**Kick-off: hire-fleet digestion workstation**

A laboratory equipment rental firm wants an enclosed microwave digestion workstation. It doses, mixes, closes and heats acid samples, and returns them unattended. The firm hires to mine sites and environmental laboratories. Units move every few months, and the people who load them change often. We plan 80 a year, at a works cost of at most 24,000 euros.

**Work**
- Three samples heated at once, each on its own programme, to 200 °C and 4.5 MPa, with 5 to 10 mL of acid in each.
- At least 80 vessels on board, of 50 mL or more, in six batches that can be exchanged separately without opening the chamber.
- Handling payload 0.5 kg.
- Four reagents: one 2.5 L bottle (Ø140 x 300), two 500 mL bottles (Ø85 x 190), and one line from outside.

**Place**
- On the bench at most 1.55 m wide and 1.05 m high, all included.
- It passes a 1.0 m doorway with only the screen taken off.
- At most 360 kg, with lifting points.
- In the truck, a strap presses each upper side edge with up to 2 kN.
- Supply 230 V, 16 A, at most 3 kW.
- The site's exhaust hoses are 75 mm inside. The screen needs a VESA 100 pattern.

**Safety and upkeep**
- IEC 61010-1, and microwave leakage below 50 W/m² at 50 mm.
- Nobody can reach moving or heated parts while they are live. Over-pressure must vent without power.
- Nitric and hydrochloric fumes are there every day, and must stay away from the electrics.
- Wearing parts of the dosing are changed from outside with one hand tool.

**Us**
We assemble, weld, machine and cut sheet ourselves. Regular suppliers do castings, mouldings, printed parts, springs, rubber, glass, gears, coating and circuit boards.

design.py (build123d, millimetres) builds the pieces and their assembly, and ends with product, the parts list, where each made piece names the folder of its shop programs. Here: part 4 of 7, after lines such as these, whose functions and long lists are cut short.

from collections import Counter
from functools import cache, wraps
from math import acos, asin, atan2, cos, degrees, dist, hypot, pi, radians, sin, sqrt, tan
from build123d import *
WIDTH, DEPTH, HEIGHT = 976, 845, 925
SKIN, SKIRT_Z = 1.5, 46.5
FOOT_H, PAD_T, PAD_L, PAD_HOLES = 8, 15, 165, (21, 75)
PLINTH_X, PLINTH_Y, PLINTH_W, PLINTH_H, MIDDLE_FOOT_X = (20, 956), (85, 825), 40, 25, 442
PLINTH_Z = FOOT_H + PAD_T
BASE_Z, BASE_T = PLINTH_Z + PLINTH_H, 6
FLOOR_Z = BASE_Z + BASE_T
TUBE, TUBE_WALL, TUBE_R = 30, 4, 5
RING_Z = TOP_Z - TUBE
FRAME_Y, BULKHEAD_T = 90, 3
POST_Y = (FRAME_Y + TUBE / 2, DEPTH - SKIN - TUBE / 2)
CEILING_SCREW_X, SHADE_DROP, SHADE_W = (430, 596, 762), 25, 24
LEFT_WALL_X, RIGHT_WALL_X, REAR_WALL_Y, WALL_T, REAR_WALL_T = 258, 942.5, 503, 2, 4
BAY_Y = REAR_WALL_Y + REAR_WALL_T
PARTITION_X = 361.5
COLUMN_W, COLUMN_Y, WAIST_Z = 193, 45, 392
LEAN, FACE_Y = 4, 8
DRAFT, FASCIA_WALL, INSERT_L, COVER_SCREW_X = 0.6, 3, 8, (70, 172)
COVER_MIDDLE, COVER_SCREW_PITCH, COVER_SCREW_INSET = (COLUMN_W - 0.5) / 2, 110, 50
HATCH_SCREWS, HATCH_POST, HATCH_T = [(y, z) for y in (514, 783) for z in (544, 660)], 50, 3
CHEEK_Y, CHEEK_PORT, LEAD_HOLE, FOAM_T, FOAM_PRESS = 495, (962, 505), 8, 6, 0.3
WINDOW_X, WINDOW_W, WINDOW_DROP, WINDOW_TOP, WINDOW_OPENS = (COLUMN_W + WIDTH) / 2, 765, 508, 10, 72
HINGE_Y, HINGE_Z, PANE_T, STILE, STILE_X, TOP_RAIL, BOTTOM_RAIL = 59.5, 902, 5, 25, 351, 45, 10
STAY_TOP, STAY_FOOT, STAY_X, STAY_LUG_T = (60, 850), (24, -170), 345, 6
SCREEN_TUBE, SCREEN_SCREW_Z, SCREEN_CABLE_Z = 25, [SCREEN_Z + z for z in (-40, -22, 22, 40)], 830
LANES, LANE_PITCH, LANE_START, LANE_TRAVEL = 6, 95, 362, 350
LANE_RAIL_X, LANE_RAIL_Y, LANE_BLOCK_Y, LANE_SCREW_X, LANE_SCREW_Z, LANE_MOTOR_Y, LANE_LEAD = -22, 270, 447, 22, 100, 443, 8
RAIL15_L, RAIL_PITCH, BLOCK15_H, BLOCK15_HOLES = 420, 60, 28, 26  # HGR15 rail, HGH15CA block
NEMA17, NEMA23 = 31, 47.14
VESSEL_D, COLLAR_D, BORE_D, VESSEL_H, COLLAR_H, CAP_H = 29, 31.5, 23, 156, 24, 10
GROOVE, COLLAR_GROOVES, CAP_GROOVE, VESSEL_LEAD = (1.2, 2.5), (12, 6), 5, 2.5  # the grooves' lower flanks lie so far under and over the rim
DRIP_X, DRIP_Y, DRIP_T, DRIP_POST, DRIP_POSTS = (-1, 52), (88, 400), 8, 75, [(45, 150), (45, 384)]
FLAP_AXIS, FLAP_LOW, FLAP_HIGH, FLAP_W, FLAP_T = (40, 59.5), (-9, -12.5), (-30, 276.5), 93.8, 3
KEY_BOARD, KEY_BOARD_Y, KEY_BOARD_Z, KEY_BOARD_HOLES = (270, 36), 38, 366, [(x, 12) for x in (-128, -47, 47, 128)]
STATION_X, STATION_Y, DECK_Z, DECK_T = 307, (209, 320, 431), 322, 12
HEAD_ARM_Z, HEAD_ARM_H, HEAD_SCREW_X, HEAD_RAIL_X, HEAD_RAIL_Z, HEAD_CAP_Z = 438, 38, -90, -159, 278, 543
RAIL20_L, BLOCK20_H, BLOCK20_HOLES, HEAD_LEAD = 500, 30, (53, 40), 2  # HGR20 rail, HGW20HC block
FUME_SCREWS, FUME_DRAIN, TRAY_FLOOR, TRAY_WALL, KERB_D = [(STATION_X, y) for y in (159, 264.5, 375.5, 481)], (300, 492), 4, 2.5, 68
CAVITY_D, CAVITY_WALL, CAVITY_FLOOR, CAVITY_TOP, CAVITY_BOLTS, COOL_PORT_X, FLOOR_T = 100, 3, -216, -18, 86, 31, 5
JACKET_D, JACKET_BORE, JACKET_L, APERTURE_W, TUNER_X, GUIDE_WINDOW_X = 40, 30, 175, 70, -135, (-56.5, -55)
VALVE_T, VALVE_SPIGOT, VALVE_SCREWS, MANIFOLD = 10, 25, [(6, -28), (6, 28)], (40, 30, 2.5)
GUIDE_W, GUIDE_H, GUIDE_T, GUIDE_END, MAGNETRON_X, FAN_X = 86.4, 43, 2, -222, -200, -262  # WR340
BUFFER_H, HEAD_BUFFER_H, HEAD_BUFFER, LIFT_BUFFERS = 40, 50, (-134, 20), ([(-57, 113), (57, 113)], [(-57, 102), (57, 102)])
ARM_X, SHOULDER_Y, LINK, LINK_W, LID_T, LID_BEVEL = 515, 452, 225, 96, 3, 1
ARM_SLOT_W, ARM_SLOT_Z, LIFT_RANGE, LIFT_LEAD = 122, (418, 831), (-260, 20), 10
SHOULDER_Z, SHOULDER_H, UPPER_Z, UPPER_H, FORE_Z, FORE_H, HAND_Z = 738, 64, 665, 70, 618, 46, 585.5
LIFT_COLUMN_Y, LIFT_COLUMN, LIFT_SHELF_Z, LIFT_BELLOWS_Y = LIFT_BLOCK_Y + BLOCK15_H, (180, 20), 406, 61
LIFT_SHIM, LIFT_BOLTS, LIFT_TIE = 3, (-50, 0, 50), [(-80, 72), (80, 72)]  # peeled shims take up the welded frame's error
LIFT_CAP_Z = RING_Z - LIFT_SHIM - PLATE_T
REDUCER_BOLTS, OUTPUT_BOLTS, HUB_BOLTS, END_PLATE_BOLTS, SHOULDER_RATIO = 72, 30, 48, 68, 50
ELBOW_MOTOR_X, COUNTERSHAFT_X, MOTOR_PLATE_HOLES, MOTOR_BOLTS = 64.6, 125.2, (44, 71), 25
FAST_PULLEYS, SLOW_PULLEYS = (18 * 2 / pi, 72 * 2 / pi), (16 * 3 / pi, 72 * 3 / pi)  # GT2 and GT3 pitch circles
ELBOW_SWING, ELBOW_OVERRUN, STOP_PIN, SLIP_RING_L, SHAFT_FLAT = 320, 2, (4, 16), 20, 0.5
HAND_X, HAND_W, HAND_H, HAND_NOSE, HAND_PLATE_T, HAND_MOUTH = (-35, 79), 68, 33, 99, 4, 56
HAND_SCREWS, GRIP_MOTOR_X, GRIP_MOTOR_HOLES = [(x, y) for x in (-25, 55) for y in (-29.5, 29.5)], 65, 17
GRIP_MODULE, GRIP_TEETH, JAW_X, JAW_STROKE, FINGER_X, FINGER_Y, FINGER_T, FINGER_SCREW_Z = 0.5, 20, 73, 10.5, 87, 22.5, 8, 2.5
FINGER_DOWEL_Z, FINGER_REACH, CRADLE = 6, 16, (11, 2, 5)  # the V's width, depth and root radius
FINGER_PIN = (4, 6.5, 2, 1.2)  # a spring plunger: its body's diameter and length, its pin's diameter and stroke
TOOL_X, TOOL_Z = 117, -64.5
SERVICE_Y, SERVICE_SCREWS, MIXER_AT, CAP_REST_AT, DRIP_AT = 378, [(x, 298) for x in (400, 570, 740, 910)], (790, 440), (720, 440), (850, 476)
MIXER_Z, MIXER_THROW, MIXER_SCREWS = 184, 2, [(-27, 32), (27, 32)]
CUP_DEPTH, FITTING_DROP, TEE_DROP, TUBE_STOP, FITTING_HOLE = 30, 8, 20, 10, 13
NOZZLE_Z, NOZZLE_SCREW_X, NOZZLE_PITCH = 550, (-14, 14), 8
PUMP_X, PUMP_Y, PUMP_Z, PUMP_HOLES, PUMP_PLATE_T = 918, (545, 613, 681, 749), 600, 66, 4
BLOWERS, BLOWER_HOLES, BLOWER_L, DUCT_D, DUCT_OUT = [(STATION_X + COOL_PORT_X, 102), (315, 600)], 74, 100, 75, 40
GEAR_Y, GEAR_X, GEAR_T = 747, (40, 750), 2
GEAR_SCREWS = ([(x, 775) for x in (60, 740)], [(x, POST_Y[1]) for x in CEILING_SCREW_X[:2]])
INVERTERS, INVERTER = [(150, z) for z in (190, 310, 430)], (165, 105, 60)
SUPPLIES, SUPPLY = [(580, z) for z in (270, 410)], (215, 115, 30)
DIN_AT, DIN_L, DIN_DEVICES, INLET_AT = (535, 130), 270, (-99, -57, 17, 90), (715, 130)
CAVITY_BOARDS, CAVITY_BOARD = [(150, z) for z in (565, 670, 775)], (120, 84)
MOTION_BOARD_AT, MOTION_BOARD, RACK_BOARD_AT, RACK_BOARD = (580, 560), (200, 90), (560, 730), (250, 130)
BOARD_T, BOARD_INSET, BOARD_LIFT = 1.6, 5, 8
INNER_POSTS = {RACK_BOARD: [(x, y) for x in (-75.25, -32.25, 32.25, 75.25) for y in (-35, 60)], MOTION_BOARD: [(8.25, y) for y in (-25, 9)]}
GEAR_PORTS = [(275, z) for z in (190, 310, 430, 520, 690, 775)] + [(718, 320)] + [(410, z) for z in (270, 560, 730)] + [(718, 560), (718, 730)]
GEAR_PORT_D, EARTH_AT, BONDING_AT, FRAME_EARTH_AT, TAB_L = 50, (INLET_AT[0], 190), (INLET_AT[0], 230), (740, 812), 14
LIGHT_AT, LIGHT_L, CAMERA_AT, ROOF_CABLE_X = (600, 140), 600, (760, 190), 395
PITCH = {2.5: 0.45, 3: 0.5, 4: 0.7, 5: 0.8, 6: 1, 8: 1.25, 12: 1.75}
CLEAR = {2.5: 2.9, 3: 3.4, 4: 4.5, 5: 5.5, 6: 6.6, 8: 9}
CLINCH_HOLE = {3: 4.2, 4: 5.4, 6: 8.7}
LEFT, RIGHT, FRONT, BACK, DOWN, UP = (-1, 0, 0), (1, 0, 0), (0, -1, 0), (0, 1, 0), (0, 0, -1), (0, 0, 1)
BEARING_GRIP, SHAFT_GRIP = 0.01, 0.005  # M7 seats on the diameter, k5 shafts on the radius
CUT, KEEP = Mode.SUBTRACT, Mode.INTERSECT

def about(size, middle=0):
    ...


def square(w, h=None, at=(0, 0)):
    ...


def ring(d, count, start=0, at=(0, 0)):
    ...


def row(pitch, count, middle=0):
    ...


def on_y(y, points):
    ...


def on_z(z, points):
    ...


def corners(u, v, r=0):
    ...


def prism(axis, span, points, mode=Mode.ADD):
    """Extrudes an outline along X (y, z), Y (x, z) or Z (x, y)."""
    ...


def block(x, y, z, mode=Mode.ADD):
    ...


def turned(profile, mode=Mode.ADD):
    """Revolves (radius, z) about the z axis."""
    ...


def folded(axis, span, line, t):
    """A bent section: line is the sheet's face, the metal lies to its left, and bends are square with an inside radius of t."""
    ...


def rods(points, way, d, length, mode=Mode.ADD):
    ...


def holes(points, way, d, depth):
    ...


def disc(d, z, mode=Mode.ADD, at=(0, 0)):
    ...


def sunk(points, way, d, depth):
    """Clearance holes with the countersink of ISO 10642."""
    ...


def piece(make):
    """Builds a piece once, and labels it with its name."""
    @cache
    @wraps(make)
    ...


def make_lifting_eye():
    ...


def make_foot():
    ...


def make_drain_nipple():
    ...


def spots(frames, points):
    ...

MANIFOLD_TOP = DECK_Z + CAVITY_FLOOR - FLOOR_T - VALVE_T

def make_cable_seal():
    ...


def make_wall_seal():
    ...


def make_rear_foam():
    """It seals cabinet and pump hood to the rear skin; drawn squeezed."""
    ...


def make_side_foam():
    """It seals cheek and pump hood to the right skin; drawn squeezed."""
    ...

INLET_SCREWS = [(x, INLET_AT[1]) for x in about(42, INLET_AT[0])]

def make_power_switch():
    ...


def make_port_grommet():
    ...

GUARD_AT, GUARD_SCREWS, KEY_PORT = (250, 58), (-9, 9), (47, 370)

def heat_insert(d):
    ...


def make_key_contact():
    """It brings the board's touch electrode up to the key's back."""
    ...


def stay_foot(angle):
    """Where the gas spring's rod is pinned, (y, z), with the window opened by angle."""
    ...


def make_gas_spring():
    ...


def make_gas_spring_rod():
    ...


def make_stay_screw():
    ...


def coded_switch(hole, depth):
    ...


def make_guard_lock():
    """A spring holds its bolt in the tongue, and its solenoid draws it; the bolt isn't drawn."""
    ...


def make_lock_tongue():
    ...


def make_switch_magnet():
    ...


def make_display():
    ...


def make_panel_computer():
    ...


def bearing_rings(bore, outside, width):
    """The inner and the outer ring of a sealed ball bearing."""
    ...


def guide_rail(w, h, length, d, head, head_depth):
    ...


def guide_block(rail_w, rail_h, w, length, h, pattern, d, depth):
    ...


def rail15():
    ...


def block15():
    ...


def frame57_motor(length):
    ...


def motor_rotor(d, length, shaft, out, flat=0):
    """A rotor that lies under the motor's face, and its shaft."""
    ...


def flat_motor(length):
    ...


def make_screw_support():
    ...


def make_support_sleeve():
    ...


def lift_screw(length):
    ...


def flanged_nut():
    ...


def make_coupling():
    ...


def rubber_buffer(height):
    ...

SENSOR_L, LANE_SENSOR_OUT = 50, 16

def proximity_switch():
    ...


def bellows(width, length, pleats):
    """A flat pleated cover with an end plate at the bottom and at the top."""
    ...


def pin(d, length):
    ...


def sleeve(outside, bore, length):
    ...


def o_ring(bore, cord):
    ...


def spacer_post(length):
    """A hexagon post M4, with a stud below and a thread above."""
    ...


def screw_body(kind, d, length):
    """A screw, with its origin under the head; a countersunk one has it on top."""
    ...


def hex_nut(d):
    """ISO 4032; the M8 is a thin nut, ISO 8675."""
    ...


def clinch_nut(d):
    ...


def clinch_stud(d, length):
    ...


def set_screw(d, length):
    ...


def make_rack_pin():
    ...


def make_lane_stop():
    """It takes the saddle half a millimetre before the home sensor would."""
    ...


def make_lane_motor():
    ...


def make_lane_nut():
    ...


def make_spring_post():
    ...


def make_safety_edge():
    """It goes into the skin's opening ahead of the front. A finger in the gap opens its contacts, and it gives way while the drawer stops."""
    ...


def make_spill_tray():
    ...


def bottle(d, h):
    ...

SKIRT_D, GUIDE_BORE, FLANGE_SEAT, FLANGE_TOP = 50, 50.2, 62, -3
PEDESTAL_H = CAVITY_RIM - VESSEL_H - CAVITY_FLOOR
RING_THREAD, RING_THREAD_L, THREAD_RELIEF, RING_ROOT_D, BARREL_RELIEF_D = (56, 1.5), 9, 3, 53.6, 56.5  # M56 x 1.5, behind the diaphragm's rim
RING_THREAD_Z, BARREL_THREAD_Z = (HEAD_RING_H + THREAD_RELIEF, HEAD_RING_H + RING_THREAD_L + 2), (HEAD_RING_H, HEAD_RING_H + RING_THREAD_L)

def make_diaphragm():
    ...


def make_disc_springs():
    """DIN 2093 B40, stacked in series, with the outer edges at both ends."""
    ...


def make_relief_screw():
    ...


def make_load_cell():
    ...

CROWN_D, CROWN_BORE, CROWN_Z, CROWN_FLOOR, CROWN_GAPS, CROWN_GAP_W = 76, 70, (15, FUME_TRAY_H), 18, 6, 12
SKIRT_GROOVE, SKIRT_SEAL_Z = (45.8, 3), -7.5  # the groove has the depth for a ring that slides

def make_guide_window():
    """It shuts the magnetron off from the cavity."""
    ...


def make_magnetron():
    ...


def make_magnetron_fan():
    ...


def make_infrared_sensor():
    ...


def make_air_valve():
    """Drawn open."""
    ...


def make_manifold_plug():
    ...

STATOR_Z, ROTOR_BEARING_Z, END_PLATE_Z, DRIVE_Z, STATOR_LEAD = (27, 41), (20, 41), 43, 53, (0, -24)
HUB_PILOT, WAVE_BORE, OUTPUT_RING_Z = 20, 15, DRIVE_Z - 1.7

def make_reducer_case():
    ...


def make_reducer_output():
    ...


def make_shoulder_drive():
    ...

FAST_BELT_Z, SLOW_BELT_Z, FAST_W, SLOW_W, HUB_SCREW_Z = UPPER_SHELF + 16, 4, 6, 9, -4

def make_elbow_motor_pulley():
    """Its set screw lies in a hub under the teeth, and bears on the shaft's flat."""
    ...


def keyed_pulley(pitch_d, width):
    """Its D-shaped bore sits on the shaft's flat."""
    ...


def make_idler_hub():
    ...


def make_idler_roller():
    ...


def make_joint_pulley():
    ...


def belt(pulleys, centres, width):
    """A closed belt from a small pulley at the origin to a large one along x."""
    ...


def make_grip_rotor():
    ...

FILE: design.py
FINGER_PIN_Z = TOOL_Z + FINGER_REACH - COLLAR_GROOVES[0] + GROOVE[1] / 2
CRADLE_TOP = -24.5


def finger_blank():
    stem, tip, under = (FINGER_X, FINGER_X + 10), about(CRADLE[0] + 1, TOOL_X), -36.5
    with BuildPart() as finger:
        prism("Y", about(FINGER_T), [(stem[0], 12, 1), (stem[1], 12, 1), (stem[1], CRADLE_TOP, 4), (tip[1], CRADLE_TOP, 13), (tip[1], TOOL_Z, 1.5), (tip[0], TOOL_Z, 1.5), (tip[0], under, 4), (stem[0], under, 13)])
        holes([(TOOL_X, -FINGER_T / 2, FINGER_PIN_Z)], BACK, FINGER_PIN[0] + 0.02, FINGER_T)
        holes([(stem[0], 0, z) for z in about(2 * FINGER_SCREW_Z)], RIGHT, CLEAR[2.5], 10)
        holes([(stem[0], 0, z) for z in about(2 * FINGER_DOWEL_Z)], RIGHT, 2.02, 10)
    return finger.part


def cradle(side):
    """The V in one face of a finger, drawn on out into the air."""
    width, depth, root = CRADLE
    return [(TOOL_X - 2 * width, side * (FINGER_T / 2 + 3 * depth)), (TOOL_X, side * (FINGER_T / 2 - depth), root), (TOOL_X + 2 * width, side * (FINGER_T / 2 + 3 * depth))]


@piece
def make_finger():
    """Its V lies along the vessel's collar and keeps it upright. With one in each face it serves both jaws."""
    with BuildPart() as finger:
        add(finger_blank())
        for side in (-1, 1):
            prism("Z", (TOOL_Z, CRADLE_TOP), cradle(side), CUT)
    return finger.part


@piece
def make_finger_pin():
    """Its pin carries a vessel or a cap by the groove. On the plain collar it gives way, so the V still closes: the hand closes low, and rises until the pins snap in."""
    body, length, d, stroke = FINGER_PIN
    with BuildPart() as plunger:
        turned([(0, -stroke - length), (body / 2, -stroke - length), (body / 2, -stroke - 0.3), (body / 2 - 0.3, -stroke), (d / 2, -stroke), (d / 2, -0.2), (d / 2 - 0.2, 0), (0, 0)])
    return plunger.part


@piece
def make_grip_motor():
    with BuildPart() as motor:
        disc(25, (-52, 0))
        disc(7, (0, 2.5))
        disc(4.2, (-3, 2.5), CUT)
        disc(10.4, (-49, -3), CUT)
        holes([(0, y, 0) for y in about(GRIP_MOTOR_HOLES)], DOWN, 3, 6)
    return motor.part


# ======== Dosing, mixing and exhaust

@piece
def make_service_deck():
    with BuildPart() as deck:
        folded("X", (PARTITION_X + WALL_T + 1, RIGHT_WALL_X - 1), [(REAR_WALL_Y, DECK_Z - 34), (REAR_WALL_Y, DECK_Z), (SERVICE_Y, DECK_Z), (SERVICE_Y, DECK_Z + 14)], 3)  # its front edge is a kerb
        holes(on_y(REAR_WALL_Y, SERVICE_SCREWS), FRONT, CLEAR[4], 3)
        holes(on_z(DECK_Z, [MIXER_AT]), DOWN, 40, 3)
        holes(on_z(DECK_Z, [CAP_REST_AT, DRIP_AT]), DOWN, 30.1, 3)
    return deck.part


@piece
def make_deck_cup():
    with BuildPart() as cup:
        turned([(0, -CUP_DEPTH), (14.5, -CUP_DEPTH), (15, 0.5 - CUP_DEPTH), (15, 0), (18, 0), (18, 2.5), (17.5, 3), (12.5, 3), (12, 2.5), (12, -18), (0, -18)])
        disc(6, (-CUP_DEPTH, -18), CUT)
    return cup.part


@cache
def tube_fitting(stud, drop, *ways):
    """Its stud (diameter, length) stands up; at a drop under it, a compression nut for a 6 mm tube looks each way."""
    along = lambda way, length: [tuple(Vector(0, 0, -drop) + Vector(way) * length)]
    with BuildPart() as fitting:
        disc(stud[0], (0, stud[1]))
        disc(10, (-drop - 5, 0))
        for way in ways:
            rods(along(way, 0), way, 8, TUBE_STOP)
            rods(along(way, TUBE_STOP - 2), way, 12, 10)
        disc(4, (-drop - 2.5, stud[1]), CUT)
        for way in ways:
            holes(along(way, 0), way, 3.6, TUBE_STOP)
            holes(along(way, TUBE_STOP), way, 6, 8)
    return fitting.part


@cache
def grommet(hole, bore, wall, catch=1.5):
    """A rubber grommet in a wall that lies under z = 0."""
    r, lip = hole / 2, hole / 2 + 1.5
    with BuildPart() as rubber:
        turned([(bore / 2, -wall - 1.5), (r + catch, -wall - 1.5), (r + catch, -wall), (r, -wall), (r, 0), (lip, 0), (lip, 1.5), (bore / 2, 1.5)])
    return rubber.part


@piece
def make_mixer_bracket():
    wall = REAR_WALL_Y - MIXER_AT[1]
    with BuildPart() as bracket:
        folded("X", about(70), [(-32, 0), (wall, 0), (wall, 42)], 3)
        disc(14.2, (0, 3), CUT)
        sunk(on_z(3, ring(MOTOR_BOLTS, 3, 60)), DOWN, 3, 3)
        holes(on_y(wall, MIXER_SCREWS), FRONT, CLEAR[4], 3)
    return bracket.part


@piece
def make_mixer_crank():
    with BuildPart() as crank:
        disc(34, (0, 24), at=(-1, 0))  # off centre as a counterweight
        disc(6.02, (0, 24), CUT)
        holes([(-18, 0, 7)], RIGHT, 4, 18)
        disc(22 - BEARING_GRIP, (17, 24), CUT, (MIXER_THROW, 0))
        disc(17, (15, 24), CUT, (MIXER_THROW, 0))
    return crank.part


@piece
def make_mixer_guard():
    with BuildPart() as guard:
        disc(50, (0, 27))
        disc(45, (0, 27), CUT)
        holes([(0, 0, 8)], LEFT, 6, 25)  # for the crank's set screw
    return guard.part


@piece
def make_mixer_cup():
    with BuildPart() as cup:
        turned([(0, -7), (3.7, -7), (3.97, -6.7), (3.97, 0), (5.5, 0), (5.5, 2), (18.5, 2), (19, 2.5), (19, 24), (16.5, 24), (15, 22), (15, 8), (0, 8)])
    return cup.part


NOZZLES = square(NOZZLE_PITCH, at=DRIP_AT)


@piece
def make_nozzle_block():
    wall = REAR_WALL_Y - DRIP_AT[1]
    with BuildPart() as nozzle:
        prism("Z", about(16), [(-21, wall), (-21, -13, 4), (21, -13, 4), (21, wall)])
        holes(on_z(-8, square(NOZZLE_PITCH)), UP, 3.3, 16)
        holes([(x, wall, 0) for x in NOZZLE_SCREW_X], FRONT, CLEAR[4], wall + 13)
    return nozzle.part


@piece
def make_pump():
    with BuildPart() as pump:
        prism("Z", (-40, 0), corners(about(42), about(42), 4))
        prism("Z", (0, 3), corners(about(54), about(PUMP_HOLES + 12), 6))
        disc(52, (3, 26))
        rods([(x, -18, 15) for x in about(24)], FRONT, 6, 14)
        disc(40, (6, 26), CUT)
        disc(5.2, (-3, 6), CUT)
        disc(22.4, (-37, -3), CUT)
        holes([(0, y, 0) for y in about(PUMP_HOLES)], UP, CLEAR[4], 3)
    return pump.part


@piece
def make_pump_rotor():
    with BuildPart() as rotor:
        disc(22, (-36.8, -3.2))
        disc(5, (-4, 8))
        disc(20, (7, 24))
        rods(on_z(8, ring(25, 3)), UP, 12, 15)
    return rotor.part


@piece
def make_blower():
    with BuildPart() as blower:
        prism("Z", (0, 4), corners(about(88), about(88), 5))
        disc(84, (4, BLOWER_L))
        disc(70, (0, BLOWER_L), CUT)
        disc(DUCT_D + 0.1, (BLOWER_L - 20, BLOWER_L), CUT)
        disc(36, (15, 65))
        with Locations((0, 0, 30)), PolarLocations(26.5, 7):
            Box(19, 22, 1.5, rotation=(50, 0, 0))
        holes(on_z(0, square(BLOWER_HOLES)), UP, CLEAR[4], 4)
    return blower.part


DUCT_Y = BAY_Y + BLOWER_L - 20
DUCT_L = DEPTH + DUCT_OUT - DUCT_Y  # it stands out as a stub for the laboratory's hose


@piece
def make_duct():
    with BuildPart() as duct:
        disc(DUCT_D, (0, DUCT_L))
        disc(DUCT_D - 5, (0, DUCT_L), CUT)
    return duct.part


# ======== Electrics

def board_holes(size):
    return square(size[0] - 2 * BOARD_INSET, size[1] - 2 * BOARD_INSET) + INNER_POSTS.get(size, [])


def ear_holes(size):
    return [(x, 0) for x in about(size[0] + 14)]


def gear_place(at, lift=0):
    """A place on the gear plate, with z toward the rear and y up."""
    return Plane((at[0], GEAR_Y + lift, at[1]), x_dir=LEFT, z_dir=BACK).location


def socket_rows(size, pitches, *rows):
    """Names the sockets along a board's upper and lower edge."""
    return {name: (x, y) for names, pitch, y in zip(rows, pitches, about(16 - size[1])) for name, x in zip(names, row(pitch, len(names)))}


def numbered(name, count):
    return [f"{name} {k + 1}" for k in range(count)]


CAVITY_SOCKETS = socket_rows(CAVITY_BOARD, (20, 20), ["bus in", "bus out", "fan", "valve", "inverter"], ["upper sensor", "lower sensor", "guard sensor", "infrared", "load cell"])
MOTION_SOCKETS = socket_rows(MOTION_BOARD, (20, 16.5), ["48 V", "arm", "lift", *numbered("head", 3)],
                             ["24 V", "screen", "bus", "fan", "mirrors", "window", "edge", "coil", "flaps", "arm coil", "lock"])
RACK_SOCKETS = socket_rows(RACK_BOARD, (21.5, 15.5), numbered("pump", 4) + numbered("motor", LANES + 1),
                           ["24 V", *numbered("blower", 2), "light", *numbered("sensor", LANES + 1), "keys", "bus in", "bus out"]) | {"drives": (-112, 10), "mixer": (112, 10)}
KEY_SOCKET = (118, 4)
BOARDS = [*[(at, CAVITY_BOARD) for at in CAVITY_BOARDS], (MOTION_BOARD_AT, MOTION_BOARD), (RACK_BOARD_AT, RACK_BOARD)]
UNITS = [*[(at, INVERTER) for at in INVERTERS], *[(at, SUPPLY) for at in SUPPLIES]]
DIN_SCREWS = [(x, 0) for x in about(DIN_L - 20)]
GEAR_NUTS = [p for at, size in UNITS for p in spots([gear_place(at, -GEAR_T)], on_z(0, ear_holes(size)))]
GEAR_NUTS += spots([gear_place(DIN_AT, -GEAR_T)], on_z(0, DIN_SCREWS)) + on_y(GEAR_Y - GEAR_T, [EARTH_AT, BONDING_AT])


@piece
def make_gear_plate():
    front = GEAR_Y - GEAR_T
    with BuildPart() as plate:
        folded("X", GEAR_X, [(POST_Y[1] + 10, RING_Z), (front, RING_Z), (front, FLOOR_Z), (GEAR_Y + 40, FLOOR_Z)], GEAR_T)
        holes(on_z(FLOOR_Z, GEAR_SCREWS[0]) + on_z(RING_Z - GEAR_T, GEAR_SCREWS[1]), UP, CLEAR[4], GEAR_T)
        holes(on_y(GEAR_Y, BLOWERS), FRONT, DUCT_D + 2, GEAR_T)
        holes(on_y(GEAR_Y, GEAR_PORTS), FRONT, GEAR_PORT_D, GEAR_T)
        holes(GEAR_NUTS, BACK, CLINCH_HOLE[4], GEAR_T)
        holes([p for at, size in BOARDS for p in spots([gear_place(at)], on_z(0, board_holes(size)))], FRONT, CLINCH_HOLE[3], GEAR_T)
    return plate.part


def bare_board(size, points):
    prism("Z", (0, BOARD_T), corners(about(size[0]), about(size[1])))
    holes(on_z(0, points), UP, 3.2, BOARD_T)


@piece
def make_cavity_board():
    with BuildPart() as board:
        bare_board(CAVITY_BOARD, board_holes(CAVITY_BOARD))
    return board.part


@piece
def make_motion_board():
    with BuildPart() as board:
        bare_board(MOTION_BOARD, board_holes(MOTION_BOARD))
    return board.part

@piece
def make_rack_board():
    with BuildPart() as board:
        bare_board(RACK_BOARD, board_holes(RACK_BOARD))
    return board.part


@piece
def make_key_board():
    with BuildPart() as board:
        bare_board(KEY_BOARD, KEY_BOARD_HOLES)
    return board.part


@cache
def boxed_unit(size, d=4):
    """A bought unit in a case with two ears."""
    with BuildPart() as unit:
        prism("Z", (0, size[2]), corners(about(size[0]), about(size[1]), 2))
        prism("Z", (0, 2), corners(about(size[0] + 26), about(min(24, size[1])), 2))
        holes(on_z(0, ear_holes(size)), UP, CLEAR[d], 2)
    return unit.part


@piece
def make_din_rail():
    with BuildPart() as rail:  # EN 60715 TH35
        prism("X", about(DIN_L), [(-13.5, 0), (13.5, 0), (13.5, 6.5), (17.5, 6.5), (17.5, 7.5), (12.5, 7.5), (12.5, 1), (-12.5, 1), (-12.5, 7.5), (-17.5, 7.5), (-17.5, 6.5), (-13.5, 6.5)])
        holes(on_z(0, DIN_SCREWS), UP, CLEAR[4], 1)
    return rail.part


@cache
def din_device(width):
    with BuildPart() as device:
        prism("X", about(width), [(-41, 3), (-14, 3), (-14, 6.5), (-17.5, 6.5), (-17.5, 7.5), (17.5, 7.5), (17.5, 6.5), (14, 6.5), (14, 3), (41, 3), (41, 50), (22.5, 50), (22.5, 70), (-22.5, 70), (-22.5, 50), (-41, 50)])
    return device.part


@piece
def make_earth_stud():
    with BuildPart() as stud:
        turned([(0, -4), (2, -4), (2, 0), (4.5, 0), (4.5, 2), (2, 2), (2, 12), (0, 12)])
        prism("Z", (2, 5.2), ring(8, 6))
    return stud.part


@piece
def make_earth_tab():
    with BuildPart() as tab:
        block(about(12), about(32), (0, 0.8))
        block(about(6.3), about(0.8), (0.8, TAB_L))
    return tab.part


@piece
def make_mains_inlet():
    with BuildPart() as inlet:  # IEC 60320 C20
        prism("Z", (0, 2.5), corners(about(53), about(30), 4))
        prism("Z", (-50, 0), corners(about(32.6), about(24.6), 2))
        prism("Z", (-17, 2.5), corners(about(29), about(21), 2), CUT)
        with Locations((-6.5, 4, -10), (6.5, 4, -10), (0, -4, -10)):
            Box(5, 2, 14)
        holes([(x - INLET_AT[0], 0, 0) for x, _ in INLET_SCREWS], UP, CLEAR[3], 2.5)
    return inlet.part


# ======== Bought parts: shape, what it is sold as, grams, finish and threads

def tapped(points, d, depth):
    return [{"male": False, "d": d, "pitch": PITCH[d], "from": list(p), "to": [p[0], p[1], p[2] - depth]} for p in points]


def threaded(d, z, pitch=None):
    return [{"male": True, "d": d, "pitch": pitch or PITCH[d], "from": [0, 0, z[0]], "to": [0, 0, z[1]]}]


def unit(shape, sold_as, grams=None, finish=None, material=None, **more):
    words = {"bought": sold_as, "grams": grams, "finish": finish, "material": material, **more}
    return shape, {word: value for word, value in words.items() if value}


def bearing(name, code, sizes):
    return {f"{name} {side} ring": unit(lambda k=k: bearing_rings(*sizes)[k], f"BEARING {code}") for k, side in enumerate(("inner", "outer"))}


def end_sensor(name):
    return {f"{name} sensor": unit(proximity_switch, "inductive proximity switch M8, factor 1: 2 mm on any metal, 24 V", 15, "steel", threads=threaded(8, (0, -SENSOR_L), 1)),
            f"{name} sensor nut": unit(lambda: hex_nut(8), "thin lock nut M8 x 1, ISO 8675", 3, "steel", threads=[{**threaded(8, (0, 4), 1)[0], "male": False}])}


def motor(name, sold_as, stator, rotor, grams, **more):
    return {f"{name} motor": unit(stator, sold_as, round(0.85 * grams), "black paint", **more), f"{name} rotor": unit(rotor, sold_as, round(0.15 * grams), "steel")}


def post(length):
    return unit(lambda: spacer_post(length), f"hexagon spacer post M4 x {length}, stainless steel", round(length / 3), "stainless steel", "stainless steel",
                threads=threaded(4, (0, -5)) + tapped([(0, 0, length)], 4, 10))


def drain(shape, stud, drop, *ways):
    return unit(lambda: tube_fitting((6, stud), drop, *ways), f"{shape} compression fitting M6 for 6 mm tube, PVDF", 3 + 2 * len(ways), "white plastic", threads=threaded(6, (0, stud)))


def screw_drive(name, sold_as, length, grams):
    return {f"{name} spindle": unit(lambda: lift_screw(length), sold_as, grams, "steel", threads=threaded(12, LOCK_NUT_Z, 1)), f"{name} nut": unit(flanged_nut, sold_as, 190, "steel")}


BLACK, WHITE, GREEN, GREY, LINER, SILVER, PALE = "#222222", "#f4f2f5", "#62c41a", "#dcd9dd", "#cfcbd0", "#c9c7c7", "#e2dfe2"
FLAT_MOTOR_TAPS = tapped(on_z(0, ring(MOTOR_BOLTS, 3, 60)), 3, 6)
LANE_ACTUATOR = "stepper linear actuator 42 mm, 24 V 1.5 A, with stainless lead screw Tr8 x 8 and nut"
FLAT_SERVO = "flat servo motor 60 mm with battery-free multi-turn absolute encoder and RS-485 drive, short-circuit braked without power, 48 V"
REDUCER = "hollow strain wave reducer, flat type, size 17, 50:1, with crossed roller bearing"
GAS_SPRING, SUPPORT = "gas spring 4/12, 150 N", "screw support unit FK12 with paired angular contact bearings"
PUMP, IDLER = "peristaltic pump with 42 mm stepper and acid-proof tube, 24 V 1.2 A", "belt idler 16 mm with needle bearing, on an eccentric hub"
CONTACTOR, MAGNET = "four-pole safety contactor 25 A with a mirror contact, coil 24 V, with rail clip", "coded magnet for a safety switch, 6 mm range"
CODED_SWITCH, FOAM_STRIP = "coded safety switch, two contacts, 24 V", "self-adhesive sealing strip, closed-cell EPDM foam, 6 thick"
PLINTH_DRAIN_Z = PLINTH_Z + PLINTH_H / 2
MANIFOLD_DROP = MANIFOLD_TOP - MANIFOLD[1] - PLINTH_DRAIN_Z
BREAKER_W, CONTACTOR_W, TERMINALS_W, LOCK_NUT_Z = 36, 45, 100, (-18, -30)
LIGHT, CAMERA = (LIGHT_L - 28, 24, 12), (30, 30, 24)
HEAD_BELLOWS_W, LIFT_BELLOWS_W = 70, ARM_SLOT_W + 8
HEAD_ARM_TOP, SHOULDER_TOP = HEAD_ARM_Z + HEAD_ARM_H, SHOULDER_Z + SHOULDER_H

BOUGHT = {
    "Foot": unit(make_foot, "levelling foot 40 mm, M12", 35, "black rubber", threads=threaded(12, (FOOT_H, PLINTH_Z - 1))),
    "Lifting eye": unit(make_lifting_eye, "swivelling eye bolt M12 x 20, 0.5 t in any direction", 170, "zinc steel", threads=threaded(12, (0, -20))),
    "Drain nipple": unit(make_drain_nipple, "bulkhead hose nipple M6, PVDF", 4, "white plastic", threads=threaded(6, (0, -5))),
    "Tray drain": drain("straight", TRAY_FLOOR, FITTING_DROP, DOWN),
    "Cup elbow": drain("elbow", 8, FITTING_DROP, BACK),
    "Cup tee": drain("run tee", 8, TEE_DROP, LEFT, DOWN),
    "Manifold elbow": unit(lambda: tube_fitting((5.9, MANIFOLD[2]), MANIFOLD_DROP, RIGHT), "long elbow compression fitting for 6 mm tube, with a cement spigot, PVC", 5, "grey plastic", "PVC"),
    "Lead grommet": unit(lambda: grommet(LEAD_HOLE, 3.5, WALL_T), "split sealing grommet 8 mm for 2 mm wall, FKM", 1, "black rubber", "rubber FKM"),
    "Rear foam": unit(make_rear_foam, f"{FOAM_STRIP}, 12 wide", 8, "black foam", "foam"),
    "Side foam": unit(make_side_foam, f"{FOAM_STRIP}, 9 wide", 7, "black foam", "foam"),
    "Port grommet": unit(make_port_grommet, "cable grommet 16 mm", 1, "black rubber", "rubber"),
    "Tube grommet": unit(lambda: grommet(16, 13, TUBE_WALL), "cable grommet 16 mm for 4 mm wall", 1, "black rubber", "rubber"),
    "Drain grommet": unit(lambda: grommet(14, 11, BASE_T, 0.6), "grommet 14 mm for 6 mm wall", 1, "black rubber", "rubber"),
    "Bulkhead grommet": unit(lambda: grommet(24, 18, BULKHEAD_T, 0.6), "cable grommet 24 mm for 3 mm wall", 2, "black rubber", "rubber"),
    "Wall grommet": unit(lambda: grommet(20, 16, REAR_WALL_T), "grommet 20 mm for 4 mm wall, FKM", 2, "black rubber", "rubber FKM"),
    "Cabinet grommet": unit(lambda: grommet(30, 24, WALL_T), "grommet 30 mm for 2 mm wall, FKM", 3, "black rubber", "rubber FKM"),
    "Gear grommet": unit(lambda: grommet(GEAR_PORT_D, GEAR_PORT_D - 6, GEAR_T), "cable grommet 50 mm for 2 mm wall", 4, "black rubber", "rubber"),
    "Duct grommet": unit(lambda: grommet(DUCT_D + 12, DUCT_D + 0.2, SKIN), "pipe grommet 87 mm for a 75 mm pipe, EPDM", 10, "black rubber", "rubber EPDM"),
    "Cable seal": unit(make_cable_seal, "self-adhesive cable entry pad 110 x 70 x 10, closed-cell EPDM foam", 10, "black foam", "foam"),
    "Wall seal": unit(make_wall_seal, "square cord 6 x 6, FKM", 25, "black rubber", "rubber FKM"),
    "Post bush": unit(lambda: sleeve(16.2, 12, TUBE_WALL + SKIN + 5), "cable bush 16 mm", 1, "black rubber", "rubber"),
    "Hand bush": unit(lambda: sleeve(14.2, 10, HAND_PLATE_T), "cable bush 14 mm", 1, "black rubber", "rubber"),
    "Tube plug": unit(lambda: sleeve(SCREEN_TUBE - 4.8, 12, 6), "cable plug for 25 mm tube", 2, "black rubber", "rubber"),
    "Power switch": unit(make_power_switch, "two-pole rocker switch 250 V 16 A, lit", 14, f"{GREEN} plastic"),
    "Window switch": unit(lambda: coded_switch(3.2, 11), CODED_SWITCH, 20, "black plastic"),
    "Flap switch": unit(lambda: coded_switch(3, 6), f"{CODED_SWITCH}, with M3 threads and a loop-through lead", 20, "black plastic", threads=tapped([(x, 0, 6) for x in GUARD_SCREWS], 3, 6)),
    "Guard lock": unit(make_guard_lock, "guard lock 500 N, locked by spring and released by a solenoid, with a bolt contact, 24 V 6 W", 110, "black plastic"),
    "Lock tongue": unit(make_lock_tongue, "tongue for a guard lock, stainless steel", 16, "stainless steel", "stainless steel"),
    "Safety edge": unit(make_safety_edge, "self-adhesive safety edge 8 x 18 with normally closed contacts, as a frame 296 x 408, 24 V 1 A", 130, "black rubber", "rubber EPDM"),
    **{name: unit(make_switch_magnet, MAGNET, 6, "black plastic") for name in ("Switch magnet", "Flap magnet")},
    "Key contact": unit(make_key_contact, "self-adhesive conductive foam block 36 x 30 x 5", 1, "grey foam", "foam"),
    "Switch nut": unit(lambda: hex_nut(3), "ISO4032 M3"),
    "Hatch post": post(HATCH_POST),
    "Shade spacer": unit(lambda: sleeve(8, CLEAR[4], SHADE_DROP), f"spacer sleeve 8 x 4.5 x {SHADE_DROP}, stainless steel", 7, "stainless steel", "stainless steel"),
    "Hinge pin": unit(lambda: pin(8, 30), "ISO2338 8x30"),
    "Gas spring": unit(make_gas_spring, GAS_SPRING, 45, "stainless steel"),
    "Gas spring rod": unit(make_gas_spring_rod, GAS_SPRING, 15, "chrome"),
    "Stay screw": unit(make_stay_screw, "shoulder screw 6 mm, M5", 5, "steel", threads=threaded(5, (0, -6))),
    "Tilt pin": unit(lambda: pin(4, 10), "ISO2338 4x10"),
    **{name: unit(lambda h=h: rubber_buffer(h), f"rubber buffer 15 x {h}, M4", round(h / 4.5), "black rubber", threads=threaded(4, (0, -8))) for name, h in (("Buffer", BUFFER_H), ("Head buffer", HEAD_BUFFER_H))},
    "Display": unit(make_display, "touch display 15.6 inch behind a 381 x 230 cover glass, 12 V 10 W", 950, "#e8e4ee plastic"),
    "Panel computer": unit(make_panel_computer, "single-board computer, 24 V 25 W", 150, "green plastic"),
    "Light": unit(lambda: boxed_unit(LIGHT, 3), "sealed LED bar 24 V 12 W", 250, "white plastic"),
    "Camera": unit(lambda: boxed_unit(CAMERA, 3), "sealed USB camera 5 V 1 W", 40, "black plastic"),
    "Lane rail": unit(rail15, "linear guide rail HGR15 x 420, stainless", 610, "stainless steel"),
    "Lane block": unit(block15, "linear ball bearing block HGH15CA, stainless", 180, "stainless steel", threads=tapped(on_z(BLOCK15_H, square(BLOCK15_HOLES)), 4, 5.5)),
    "Lane motor": unit(make_lane_motor, LANE_ACTUATOR, 230, "black paint", threads=tapped(on_z(0, square(NEMA17)), 3, 4.5)),
    "Lane spindle": unit(lambda: motor_rotor(22, 40, 8, LANE_MOTOR_Y - FLAP_AXIS[0] - 12), LANE_ACTUATOR, 210, "stainless steel"),
    "Lane nut": unit(make_lane_nut, LANE_ACTUATOR, 15, "brass"),
    "Lane bush": unit(lambda: sleeve(10, 8.1, 8), "plain bush 8 x 10 x 8, sintered bronze", 2, "bronze"),
    **end_sensor("Lane"),
    "Lane stop": unit(make_lane_stop, "hexagon stop post M3", 2, "steel", threads=threaded(3, (0, -3))),
    "Rack pin": unit(make_rack_pin, "conical locating pin 8 mm with a ground shank 6 m6, stainless steel", 7, "stainless steel", "stainless steel"),
    "Drip post": post(DRIP_POST),
    "Flap pin": unit(lambda: pin(4, 50), "ISO2338 4x50"),
    "Spring post": unit(make_spring_post, "spring anchor post M5 x 40", 8, "steel", threads=threaded(5, (0, -5))),
    "Spill tray": unit(make_spill_tray, "laboratory tray 186 x 268 x 90, 4 L, polypropylene", 260, "white plastic", "PP"),
    "Large bottle": unit(lambda: bottle(140, 300), "reagent bottle 2.5 L", 250, "white plastic", "HDPE", prop=True),
    "Small bottle": unit(lambda: bottle(85, 190), "reagent bottle 500 mL", 70, "white plastic", "HDPE", prop=True),
    "Screw support": unit(make_screw_support, SUPPORT, 200, "blackened steel"),
    "Support sleeve": unit(make_support_sleeve, SUPPORT, 60, "steel", threads=[{**threaded(12, LOCK_NUT_Z, 1)[0], "male": False}]),
    "Coupling": unit(make_coupling, "clamp coupling 25 mm, bores 8 and 10", 30, "aluminium"),
    **bearing("Tail bearing", 6000, (10, 26, 8)),
    **motor("Head", "closed-loop stepper 57 mm with RS-485 drive, 48 V 4 A, 2.3 Nm", lambda: frame57_motor(96), lambda: motor_rotor(30, 96, 8, 21), 1300),
    **screw_drive("Head", "trapezoidal lead screw Tr16 x 2 with flanged bronze nut", HEAD_CAP_Z, 780),
    "Head rail": unit(lambda: guide_rail(20, 17.5, RAIL20_L, 5, 9.5, 8.5), "linear guide rail HGR20 x 500", 1100, "steel"),
    "Head block": unit(lambda: guide_block(20, 17.5, 63, 92, BLOCK20_H, BLOCK20_HOLES, 6, 10), "linear ball bearing block HGW20HC", 520, "steel", threads=tapped(on_z(BLOCK20_H, square(*BLOCK20_HOLES)), 6, 10)),
    **end_sensor("Head"),
    "Lower head bellows": unit(lambda: bellows(HEAD_BELLOWS_W, HEAD_ARM_Z, 34), "pleated way cover 70 mm, PTFE-coated fabric", 60, f"{BLACK} fabric", "fabric"),
    "Upper head bellows": unit(lambda: bellows(HEAD_BELLOWS_W, HEAD_CAP_Z - HEAD_ARM_TOP, 34), "pleated way cover 70 mm, PTFE-coated fabric", 60, f"{BLACK} fabric", "fabric"),
    "Disc springs": unit(make_disc_springs, "stack of twelve disc springs DIN 2093 B40, 40 x 20.4 x 1.5, 31.8 free", 131, "blackened steel"),
    "Relief screw": unit(make_relief_screw, "vented socket cap screw M8 x 35, bore 4, stainless steel", 15, "stainless steel", "stainless steel", threads=threaded(8, (0, -35))),
    "Diaphragm": unit(make_diaphragm, "rolling diaphragm 50 mm, FKM faced with PTFE", 4, "white rubber", "rubber FKM"),
    "Load cell": unit(make_load_cell, "button load cell 5 kN with its lead at the rear, 5 V bridge", 45, "steel"),
    # The jacket is the pressure wall: 16 MPa of hoop stress at 4.5 MPa, where the ceramic bears some 200
    "Pressure jacket": unit(lambda: sleeve(JACKET_D, JACKET_BORE, JACKET_L), f"ceramic tube 40 x 30 x {JACKET_L}, alumina 99.7 %, with a ground bore, proof-tested at 15 MPa", 380, "white ceramic", "ceramic"),
    "Pedestal": unit(lambda: sleeve(VESSEL_D, 6, PEDESTAL_H), f"quartz tube 29 x {PEDESTAL_H}, bore 6, ground ends", 130, "clear", "glass"),
    # The choke's spring gives 87 N at rest and 132 N on the collar's cone
    "Choke spring": unit(lambda: sleeve(60, 51, CROWN_Z[0] - FLANGE_TOP), "crest-to-crest wave spring 60 x 51, 26.7 free, 10 N/mm, stainless steel 316", 28, "stainless steel", "stainless steel"),
    "Fume lid screw": unit(lambda: screw("ISO10642 M4x45"), "ISO10642 M4x45", finish="stainless steel", material="stainless steel 316"),
    "Guide window": unit(make_guide_window, "quartz plate 86.2 x 42.9 x 1.5", 12, "clear", "glass"),
    "Skirt seal": unit(lambda: o_ring(SKIRT_GROOVE[0], 2.5), "conductive O-ring 46 x 2.5, silicone filled with nickel graphite", 2, "grey rubber", "silicone"),
    "Tuning screw": unit(lambda: set_screw(6, 20), "ISO4026 M6x20"),
    "Tuning nut": unit(lambda: hex_nut(6), "ISO4032 M6"),
    "Air valve": unit(make_air_valve, "solenoid slide valve 22 mm for air, PVC, 24 V 4 W", 90, "grey plastic", "PVC"),
    "Manifold plug": unit(make_manifold_plug, "end plug for a 40 x 30 tube, PVC", 15, "grey plastic", "PVC"),
    "Magnetron stud": unit(lambda: clinch_stud(4, 10), "self-clinching stud M4 x 10, unplated stainless steel", 1, "stainless steel", "stainless steel", threads=threaded(4, (GUIDE_T, 10))),
    "Magnetron nut": unit(lambda: hex_nut(4), "ISO4032 M4"),
    "Fan nut": unit(lambda: hex_nut(4), "ISO4032 M4"),
    "Magnetron": unit(make_magnetron, "magnetron 2450 MHz 500 W with thermostat", 800, "zinc steel"),
    "Magnetron fan": unit(make_magnetron_fan, "fan 80 mm, 24 V 4 W", 90, "black plastic"),
    "Infrared sensor": unit(make_infrared_sensor, "infrared thermometer head M12 with a sealed sapphire window, 60 to 350 C, 24 V", 25, "steel", threads=threaded(12, (0, FLOOR_T), 1)),
    **motor("Lift", "servo motor 57 mm, 48 V 200 W, 0.64 Nm, with absolute encoder, power-off brake and RS-485 drive", lambda: frame57_motor(125), lambda: motor_rotor(30, 125, 8, 21), 1500),
    **screw_drive("Lift", "ball screw 16 x 10 with flanged nut", LIFT_CAP_Z - LIFT_SHELF_Z, 740),
    "Lift rail": unit(rail15, "linear guide rail HGR15 x 420", 610, "steel"),
    "Lift shim": unit(lambda: sleeve(16, CLEAR[4], LIFT_SHIM), "laminated shim 16 x 4.5, peeled to fit from 5 thick", 4, "stainless steel", "stainless steel"),
    "Lift dowel": unit(lambda: pin(6, 18), "ISO2338 6x18"),
    "Lift block": unit(block15, "linear ball bearing block HGH15CA", 180, "steel", threads=tapped(on_z(BLOCK15_H, square(BLOCK15_HOLES)), 4, 5.5)),
    "Lower lift bellows": unit(lambda: bellows(LIFT_BELLOWS_W, SHOULDER_Z - LIFT_SHELF_Z, 26), "pleated way cover 130 mm, PTFE-coated fabric", 90, f"{BLACK} fabric", "fabric"),
    "Upper lift bellows": unit(lambda: bellows(LIFT_BELLOWS_W, LIFT_CAP_Z - SHOULDER_TOP, 26), "pleated way cover 130 mm, PTFE-coated fabric", 90, f"{BLACK} fabric", "fabric"),
    "Reducer case": unit(make_reducer_case, REDUCER, 330, "steel"),
    "Reducer output": unit(make_reducer_output, REDUCER, 150, "steel", threads=tapped(on_z(6, ring(OUTPUT_BOLTS, 6)), 3, 8)),
    "Wave generator": unit(lambda: sleeve(43.8, WAVE_BORE, 9), REDUCER, 70, "steel"),
    **bearing("Rotor bearing", 6803, (17, 26, 5)),
    "Shoulder stator": unit(lambda: sleeve(60, 37, STATOR_Z[1] - STATOR_Z[0]), "frameless servo motor 60 mm, 48 V 100 W, 0.3 Nm", 140, "copper"),
    "Shoulder rotor": unit(lambda: sleeve(36, 30, 11), "frameless servo motor 60 mm, 48 V 100 W, 0.3 Nm", 25, "steel"),
    "Encoder ring": unit(lambda: sleeve(30, 17.04, 2), "magnetic absolute encoder ring 30 mm", 6, "blackened steel"),
    "Output encoder ring": unit(lambda: sleeve(19, 11.04, 1.5), "magnetic absolute encoder ring 19 mm", 2, "blackened steel"),
    "Shoulder drive": unit(make_shoulder_drive, "ring driver board with two absolute encoder heads, RS-485, short-circuit braked without power, 48 V 10 A", 45, "green plastic"),
    **bearing("Joint bearing", 6805, (25, 37, 7)),
    **bearing("Countershaft bearing", 696, (6, 15, 5)),
    **motor("Elbow", f"{FLAT_SERVO} 100 W, 0.28 Nm", lambda: flat_motor(33), lambda: motor_rotor(18, 33, 6, 23, SHAFT_FLAT), 380, threads=FLAT_MOTOR_TAPS),
    **motor("Wrist", f"{FLAT_SERVO} 50 W, 0.22 Nm", lambda: flat_motor(19), lambda: motor_rotor(18, 19, 6, 14, SHAFT_FLAT), 220, threads=FLAT_MOTOR_TAPS),
    "Slip ring": unit(lambda: sleeve(11.96, 1, SLIP_RING_L), "capsule slip ring 12 mm, eight ways, 48 V 2 A each", 8, "black plastic"),  # its rotor turns with the lead, and isn't drawn
    "Stop pin": unit(lambda: pin(*STOP_PIN), "ISO2338 4x16"),
    **{name: unit(lambda: pin(3, 10), "ISO2338 3x10") for name in ("Pulley dowel", "Flange dowel", "Hand dowel")},
    "Finger dowel": unit(lambda: pin(2, 10), "ISO2338 2x10"),
    "Finger pin": unit(make_finger_pin, "smooth-bodied spring plunger 4 x 6.5 with a 2 mm pin, stroke 1.2, 2 to 4 N, stainless steel", 0.5, "stainless steel", "stainless steel"),
    "Elbow motor pulley": unit(make_elbow_motor_pulley, "timing pulley GT2, 18 teeth, with hub", 5, "aluminium",
                               threads=[{"male": False, "d": 3, "pitch": PITCH[3], "from": [7, 0, HUB_SCREW_Z], "to": [3, 0, HUB_SCREW_Z]}]),
    "Countershaft pulley": unit(lambda: keyed_pulley(FAST_PULLEYS[1], FAST_W), "timing pulley GT2, 72 teeth, D-bore 6", 32, "aluminium"),
    "Drive pulley": unit(lambda: keyed_pulley(SLOW_PULLEYS[0], SLOW_W), "timing pulley GT3, 16 teeth, D-bore 6", 5, "aluminium"),
    "Pulley set screw": unit(lambda: set_screw(3, 4), "ISO4026 M3x4"),
    "Idler hub": unit(make_idler_hub, IDLER, 9, "steel"),
    "Idler roller": unit(make_idler_roller, IDLER, 5, "steel"),
    "Joint pulley": unit(make_joint_pulley, "timing pulley GT3, 72 teeth, with one flange and a hollow hub", 85, "aluminium"),
    "Motor belt": unit(lambda: belt(FAST_PULLEYS, COUNTERSHAFT_X - ELBOW_MOTOR_X, FAST_W), "timing belt GT2, 216 long, 6 wide", 2, "black rubber", "rubber"),
    "Joint belt": unit(lambda: belt(SLOW_PULLEYS, LINK - COUNTERSHAFT_X, SLOW_W), "timing belt GT3, 339 long, 9 wide", 7, "black rubber", "rubber"),
    **motor("Grip", "servo gear motor 25 mm with encoder and RS-485 drive, 48 V 6 W, 0.3 Nm", make_grip_motor, make_grip_rotor, 110, threads=tapped([(0, y, 0) for y in about(GRIP_MOTOR_HOLES)], 3, 6)),
    **motor("Mixer", "flat brushless motor 60 mm with drive, 24 V 30 W, 0.2 Nm", lambda: flat_motor(19), lambda: motor_rotor(18, 19, 6, 19), 220, threads=FLAT_MOTOR_TAPS),
    **bearing("Mixer bearing", 608, (8, 22, 7)),
    "Set screw": unit(lambda: set_screw(4, 12), "ISO4026 M4x12"),
    "Mixer grommet": unit(lambda: grommet(40, 31, 3), "grommet 40 mm, FKM", 8, "black rubber", "rubber FKM"),
    "Pump": unit(make_pump, PUMP, 300, "white plastic"),
    "Pump rotor": unit(make_pump_rotor, PUMP, 90, "steel"),
    "Blower": unit(make_blower, "acid-proof in-line blower 75 mm, 24 V 25 W", 420, "grey plastic"),
    "Inverter": unit(lambda: boxed_unit(INVERTER), "magnetron inverter 230 V 800 W with enable and thermostat inputs", 900, "zinc steel"),
    "Servo supply": unit(lambda: boxed_unit(SUPPLY), "power supply 230 V to 48 V 10 A", 900, "aluminium"),
    "Control supply": unit(lambda: boxed_unit(SUPPLY), "power supply 230 V to 24 V 14 A", 760, "aluminium"),
    "Din rail": unit(make_din_rail, f"top-hat rail TH35 x {DIN_L}", 85, "zinc steel"),
    "Breaker": unit(lambda: din_device(BREAKER_W), "two-pole circuit breaker 230 V 16 A with rail clip", 220, "white plastic"),
    **{name: unit(lambda: din_device(CONTACTOR_W), CONTACTOR, 330, "grey plastic") for name in ("Contactor", "Arm contactor")},
    "Terminals": unit(lambda: din_device(TERMINALS_W), "terminal strip 24 A with rail clip", 240, "grey plastic"),
    "Mains inlet": unit(make_mains_inlet, "filtered mains inlet IEC 60320 C20, 250 V 16 A", 90, "black plastic"),
    "Earth stud": unit(make_earth_stud, "earth stud M4 with toothed lock washer, ring lug and nut", 3, "brass", threads=threaded(4, (0, -4))),
    "Cabinet fan": unit(make_magnetron_fan, "fan 80 mm, 24 V 4 W", 90, "black plastic"),
    "Cabinet fan nut": unit(lambda: hex_nut(4), "ISO4032 M4"),
    "Earth tab": unit(make_earth_tab, "spot-weld earth terminal with 6.3 mm blade", 3, "steel", "steel"),
    "Insert": unit(lambda: heat_insert(6), f"INSERT M6x{INSERT_L}"),
    "Vesa insert": unit(lambda: heat_insert(4), f"INSERT M4x{INSERT_L}"),
    "Gear nut": unit(lambda: clinch_nut(4), "CLINCH M4"),
    "Cover nut": unit(lambda: clinch_nut(6), "CLINCH M6"),
    "Ceiling nut": unit(lambda: clinch_nut(3), "CLINCH M3"),
    "Inlet nut": unit(lambda: clinch_nut(3), "CLINCH M3"),
    "Standoff": unit(lambda: sleeve(4.2, 3, GEAR_T + BOARD_LIFT), "STANDOFF M3x10"),
}

# All screws of the arm, the heads, the lanes, the mixer and the window's stays go in with medium thread locker.
SCREWS = {
    "ISO4762 M2.5x8": ["Keeper screw"], "ISO4762 M2.5x10": ["Drive screw"], "ISO4762 M2.5x16": ["Finger screw"],
    "ISO4762 M3x6": ["Lane motor screw"], "ISO4762 M3x8": ["Retainer screw", "Motor plate screw", "Flag screw"], "ISO4762 M3x10": ["Lane nut screw", "Pulley screw"],
    "ISO4762 M3x12": ["Output screw", "Grip motor screw"], "ISO4762 M3x16": ["Idler screw"], "ISO4762 M3x20": ["Reducer screw"], "ISO4762 M3x30": ["Hand screw"],
    "ISO4762 M4x8": ["Pump screw", "Mixer screw", "Bracket screw", "Blower screw", "Drive cover screw"],
    "ISO4762 M4x12": ["Hand plate screw", "Screen flange screw"], "ISO4762 M4x14": ["Lane rail screw", "Saddle screw", "Vesa screw", "Manifold screw", "Skid screw"],
    "ISO4762 M4x16": ["Front block screw", "Support screw", "Lift block screw", "Elbow flange screw", "Deck screw"], "ISO4762 M4x20": ["Lift rail screw", "Tie screw"],
    "ISO4762 M4x30": ["Barrel screw"], "ISO4762 M4x35": ["Fan screw"], "ISO4762 M4x40": ["Lock screw"], "ISO4762 M4x45": ["Nozzle screw"],
    "ISO4762 M5x20": ["Head rail screw", "Nut screw", "Pinch screw"], "ISO4762 M5x70": ["Stool screw"],
    "ISO4762 M6x12": ["Panel screw", "Cover screw"], "ISO4762 M6x16": ["Carrier screw", "Pillar screw"], "ISO4762 M6x20": ["Lift foot screw", "Head block screw"],
    "ISO4762 M6x25": ["Cap plate screw"], "ISO4762 M6x30": ["Lift shelf screw"], "ISO4762 M6x50": ["Tail screw"], "ISO4762 M8x30": ["Column screw"],
    "ISO7380 M3x5": ["Light screw", "Brow screw"], "ISO7380 M3x6": ["Board screw", "Inlet screw"], "ISO7380 M3x8": ["Flap switch screw"], "ISO7380 M3x10": ["Head cover screw"], "ISO7380 M3x20": ["Switch screw"],
    "ISO7380 M4x6": ["Ceiling screw", "Gear floor screw", "Gear top screw", "Unit screw", "Right skin screw", "Left skin screw", "Top screw", "Rear screw", "Wrist plug"],
    "ISO7380 M4x8": ["Service deck screw", "Hatch screw"], "ISO7380 M4x35": ["Cabinet fan screw", "Shade screw"], "ISO7380 M5x10": ["Shelf screw"],
    "ISO10642 M3x8": ["Shoulder lid screw", "Link lid screw", "Collar screw", "Flat motor screw"], "ISO10642 M3x10": ["End plate screw"],
    "ISO10642 M4x12": ["Hub screw"], "ISO10642 M4x16": ["Tray screw"], "ISO10642 M5x16": ["Cavity screw"], "ISO10642 M6x25": ["Lift end screw"], "ISO10642 M6x40": ["Plinth screw"],
    "TAPPING 2.9x9.5": ["Computer screw", "Key board screw", "Bezel screw"], "TAPPING 3.5x9.5": ["Tongue screw"], "TAPPING 3.5x16": ["Left jamb screw"], "TAPPING 3.5x19": ["Right jamb screw"],
}


def screw(code):
    kind, size = code.split()
    return screw_body(kind, *map(float, size.lstrip("M").split("x")))


BOUGHT.update({name: unit(lambda code=code: screw(code), code) for code, names in SCREWS.items() for name in names})


@cache
def bought(name):
    part = Pos() * BOUGHT[name][0]()
    part.label = name
    return part


# ======== Made pieces, by material and finish

MADE = {
    ("mild steel S235", f"{BLACK} paint"): ["Plinth rail", "Plinth side", "Plinth drain side", "Plinth cross tube", "Corner pad", "Middle pad", "Screen flange", "Screen arm"],
    ("mild steel S235", f"{LINER} paint"): ["Base plate", "Post", "Screen post", "Top rail", "Top side", "Lifting block", "Top cross tube", "Wall tube", "Front bearer", "Rear bearer", "Front bulkhead",
                                            "Rear wall", "Left wall", "Right wall", "Partition", "Fume baffle", "Reagent cabinet", "Pump plate", "Pump hood", "Hinge lug", "Stay lug",
                                            "Cabinet cheek", "Drive cover", "Drive cover side"],
    ("steel DC01", f"{GREY} paint"): ["Right skin", "Left skin", "Top skin", "Rear skin", "Drawer front", "Drawer shelf"],
    ("steel DC01", f"{WHITE} paint"): ["Ceiling", "Light shade", "Upper cover", "Cover end"],
    ("steel DC01", f"{BLACK} paint"): ["Brow"],
    ("galvanised steel DX51D", "zinc steel"): ["Gear plate", "Motor bracket", "Mixer bracket", "Head flag"],
    ("stainless steel 316", "stainless steel"): ["Service deck", "Cavity deck", "Cavity tube", "Cavity flange", "Cavity floor", "Waveguide wall", "Waveguide lid", "Plunger", "Thrust pad"],
    ("stainless steel 316", f"{PALE} paint"): ["Head barrel", "Head ring"],  # this paint and the next is a baked PTFE coat
    ("stainless steel 316", f"{LINER} paint"): ["Choke", "Fume lid"],
    ("stainless steel 304", "stainless steel"): ["Bearing retainer", "Wire tube", "Flap spring"],
    ("stainless steel 303", "stainless steel"): ["Rotor shaft", "Countershaft"],
    ("brass C360", "brass"): ["Grip pinion", "Mixer crank"],
    ("aluminium 6063-T6", f"{BLACK} paint"): ["Stile", "Window head", "Window sill", "Window lip", "Window lug"],
    ("aluminium 6061-T6", f"{BLACK} paint"): ["Screen clamp", "Carrier", "Finger"],
    ("aluminium 6061-T6", f"{SILVER} paint"): ["Upper link", "Forearm", "Upper lid", "Forearm lid", "Upper collar", "Forearm collar", "Hand housing", "Hand plate"],
    ("aluminium 6061-T6", f"{PALE} paint"): ["Shoulder housing", "Shoulder lid"],
    ("aluminium 6061-T6", "aluminium"): ["Saddle", "Front block", "Motor stool", "Head column", "Head cap plate", "Head carriage", "Lift column", "Lift foot", "Lift shelf",
                                         "Lift cap plate", "Lift carriage", "Motor end plate", "Shoulder hub", "Bearing spacer", "Motor plate"],
    ("aluminium 7075-T6", "aluminium"): ["Elbow shaft"],
    ("aluminium 7075-T6", f"{BLACK} paint"): ["Wrist shaft", "Jaw"],
    ("PC", "clear"): ["Pane"],
    ("acrylic", "clear"): ["Pump window"],
    ("acrylic", f"{GREEN} plastic"): ["Key"],
    ("ABS", f"{BLACK} paint"): ["Fascia panel", "Fascia pillar", "Flap"],
    ("ABS", f"{GREEN} paint"): ["Lower cover"],
    ("PA12", f"{BLACK} paint"): ["Key rail", "Left jamb", "Right jamb", "Screen bezel", "Screen back"],
    ("PA12", f"{SILVER} paint"): ["Jaw keeper"],
    ("PA12", f"{GREY} paint"): ["Switch well", "Port plate"],
    ("PA12", f"{PALE} paint"): ["Head cover"],
    ("PTFE", "white plastic"): ["Vessel", "Cap", "Nozzle block"],
    ("PP", "white plastic"): ["Rack", "Drip tray", "Drawer skid", "Deck cup", "Mixer cup", "Fume tray", "Pump tray"],
    ("PVC", "grey plastic"): ["Duct", "Cooling manifold", "Mixer guard", "Switch box"],
    ("FR4", "green plastic"): ["Cavity board", "Motion board", "Rack board", "Key board"],
}
MATERIAL = {name: material for (material, _), names in MADE.items() for name in names}
THREADS = {"Head ring": threaded(RING_THREAD[0], RING_THREAD_Z, RING_THREAD[1]), "Head barrel": [{**threaded(RING_THREAD[0], BARREL_THREAD_Z, RING_THREAD[1])[0], "male": False}]}


# ======== Places

def at(points):
    return [Pos(*p) for p in points]


def facing(way, points):
    """Places whose z axis points that way; where it lies level, y points up."""
    return [Plane(p, z_dir=way, x_dir=Vector(UP).cross(Vector(way)) if way[2] == 0 else RIGHT).location for p in points]


def within(frames, places):
    return [frame * place for frame in frames for place in places]


def turn(angle):
    return Rot(0, 0, angle)


def lifted(frames, *heights):
    return within(frames, [Pos(0, 0, z) for z in heights])


PLINTH_MIDDLE = sum(PLINTH_Y) / 2
FOOT_X = (PLINTH_X[0] + PAD_HOLES[1], MIDDLE_FOOT_X, PLINTH_X[1] - PAD_HOLES[0])
SIDES = ((-1, LEFT), (1, RIGHT))
WINDOW = Pos(WINDOW_X, HINGE_Y, HINGE_Z) * Rot(-LEAN, 0, 0)
STAY_LINES = about(2 * (STAY_X - 3.2), WINDOW_X)
COVER_ENDS = [Pos(COVER_MIDDLE, 0, HEIGHT), Pos(COVER_MIDDLE, 0, WAIST_Z - 0.5) * Rot(0, 180, 0)]
STAY_WAY = (Vector(0, *STAY_TOP) - Vector(0, *stay_foot(0))).normalized()
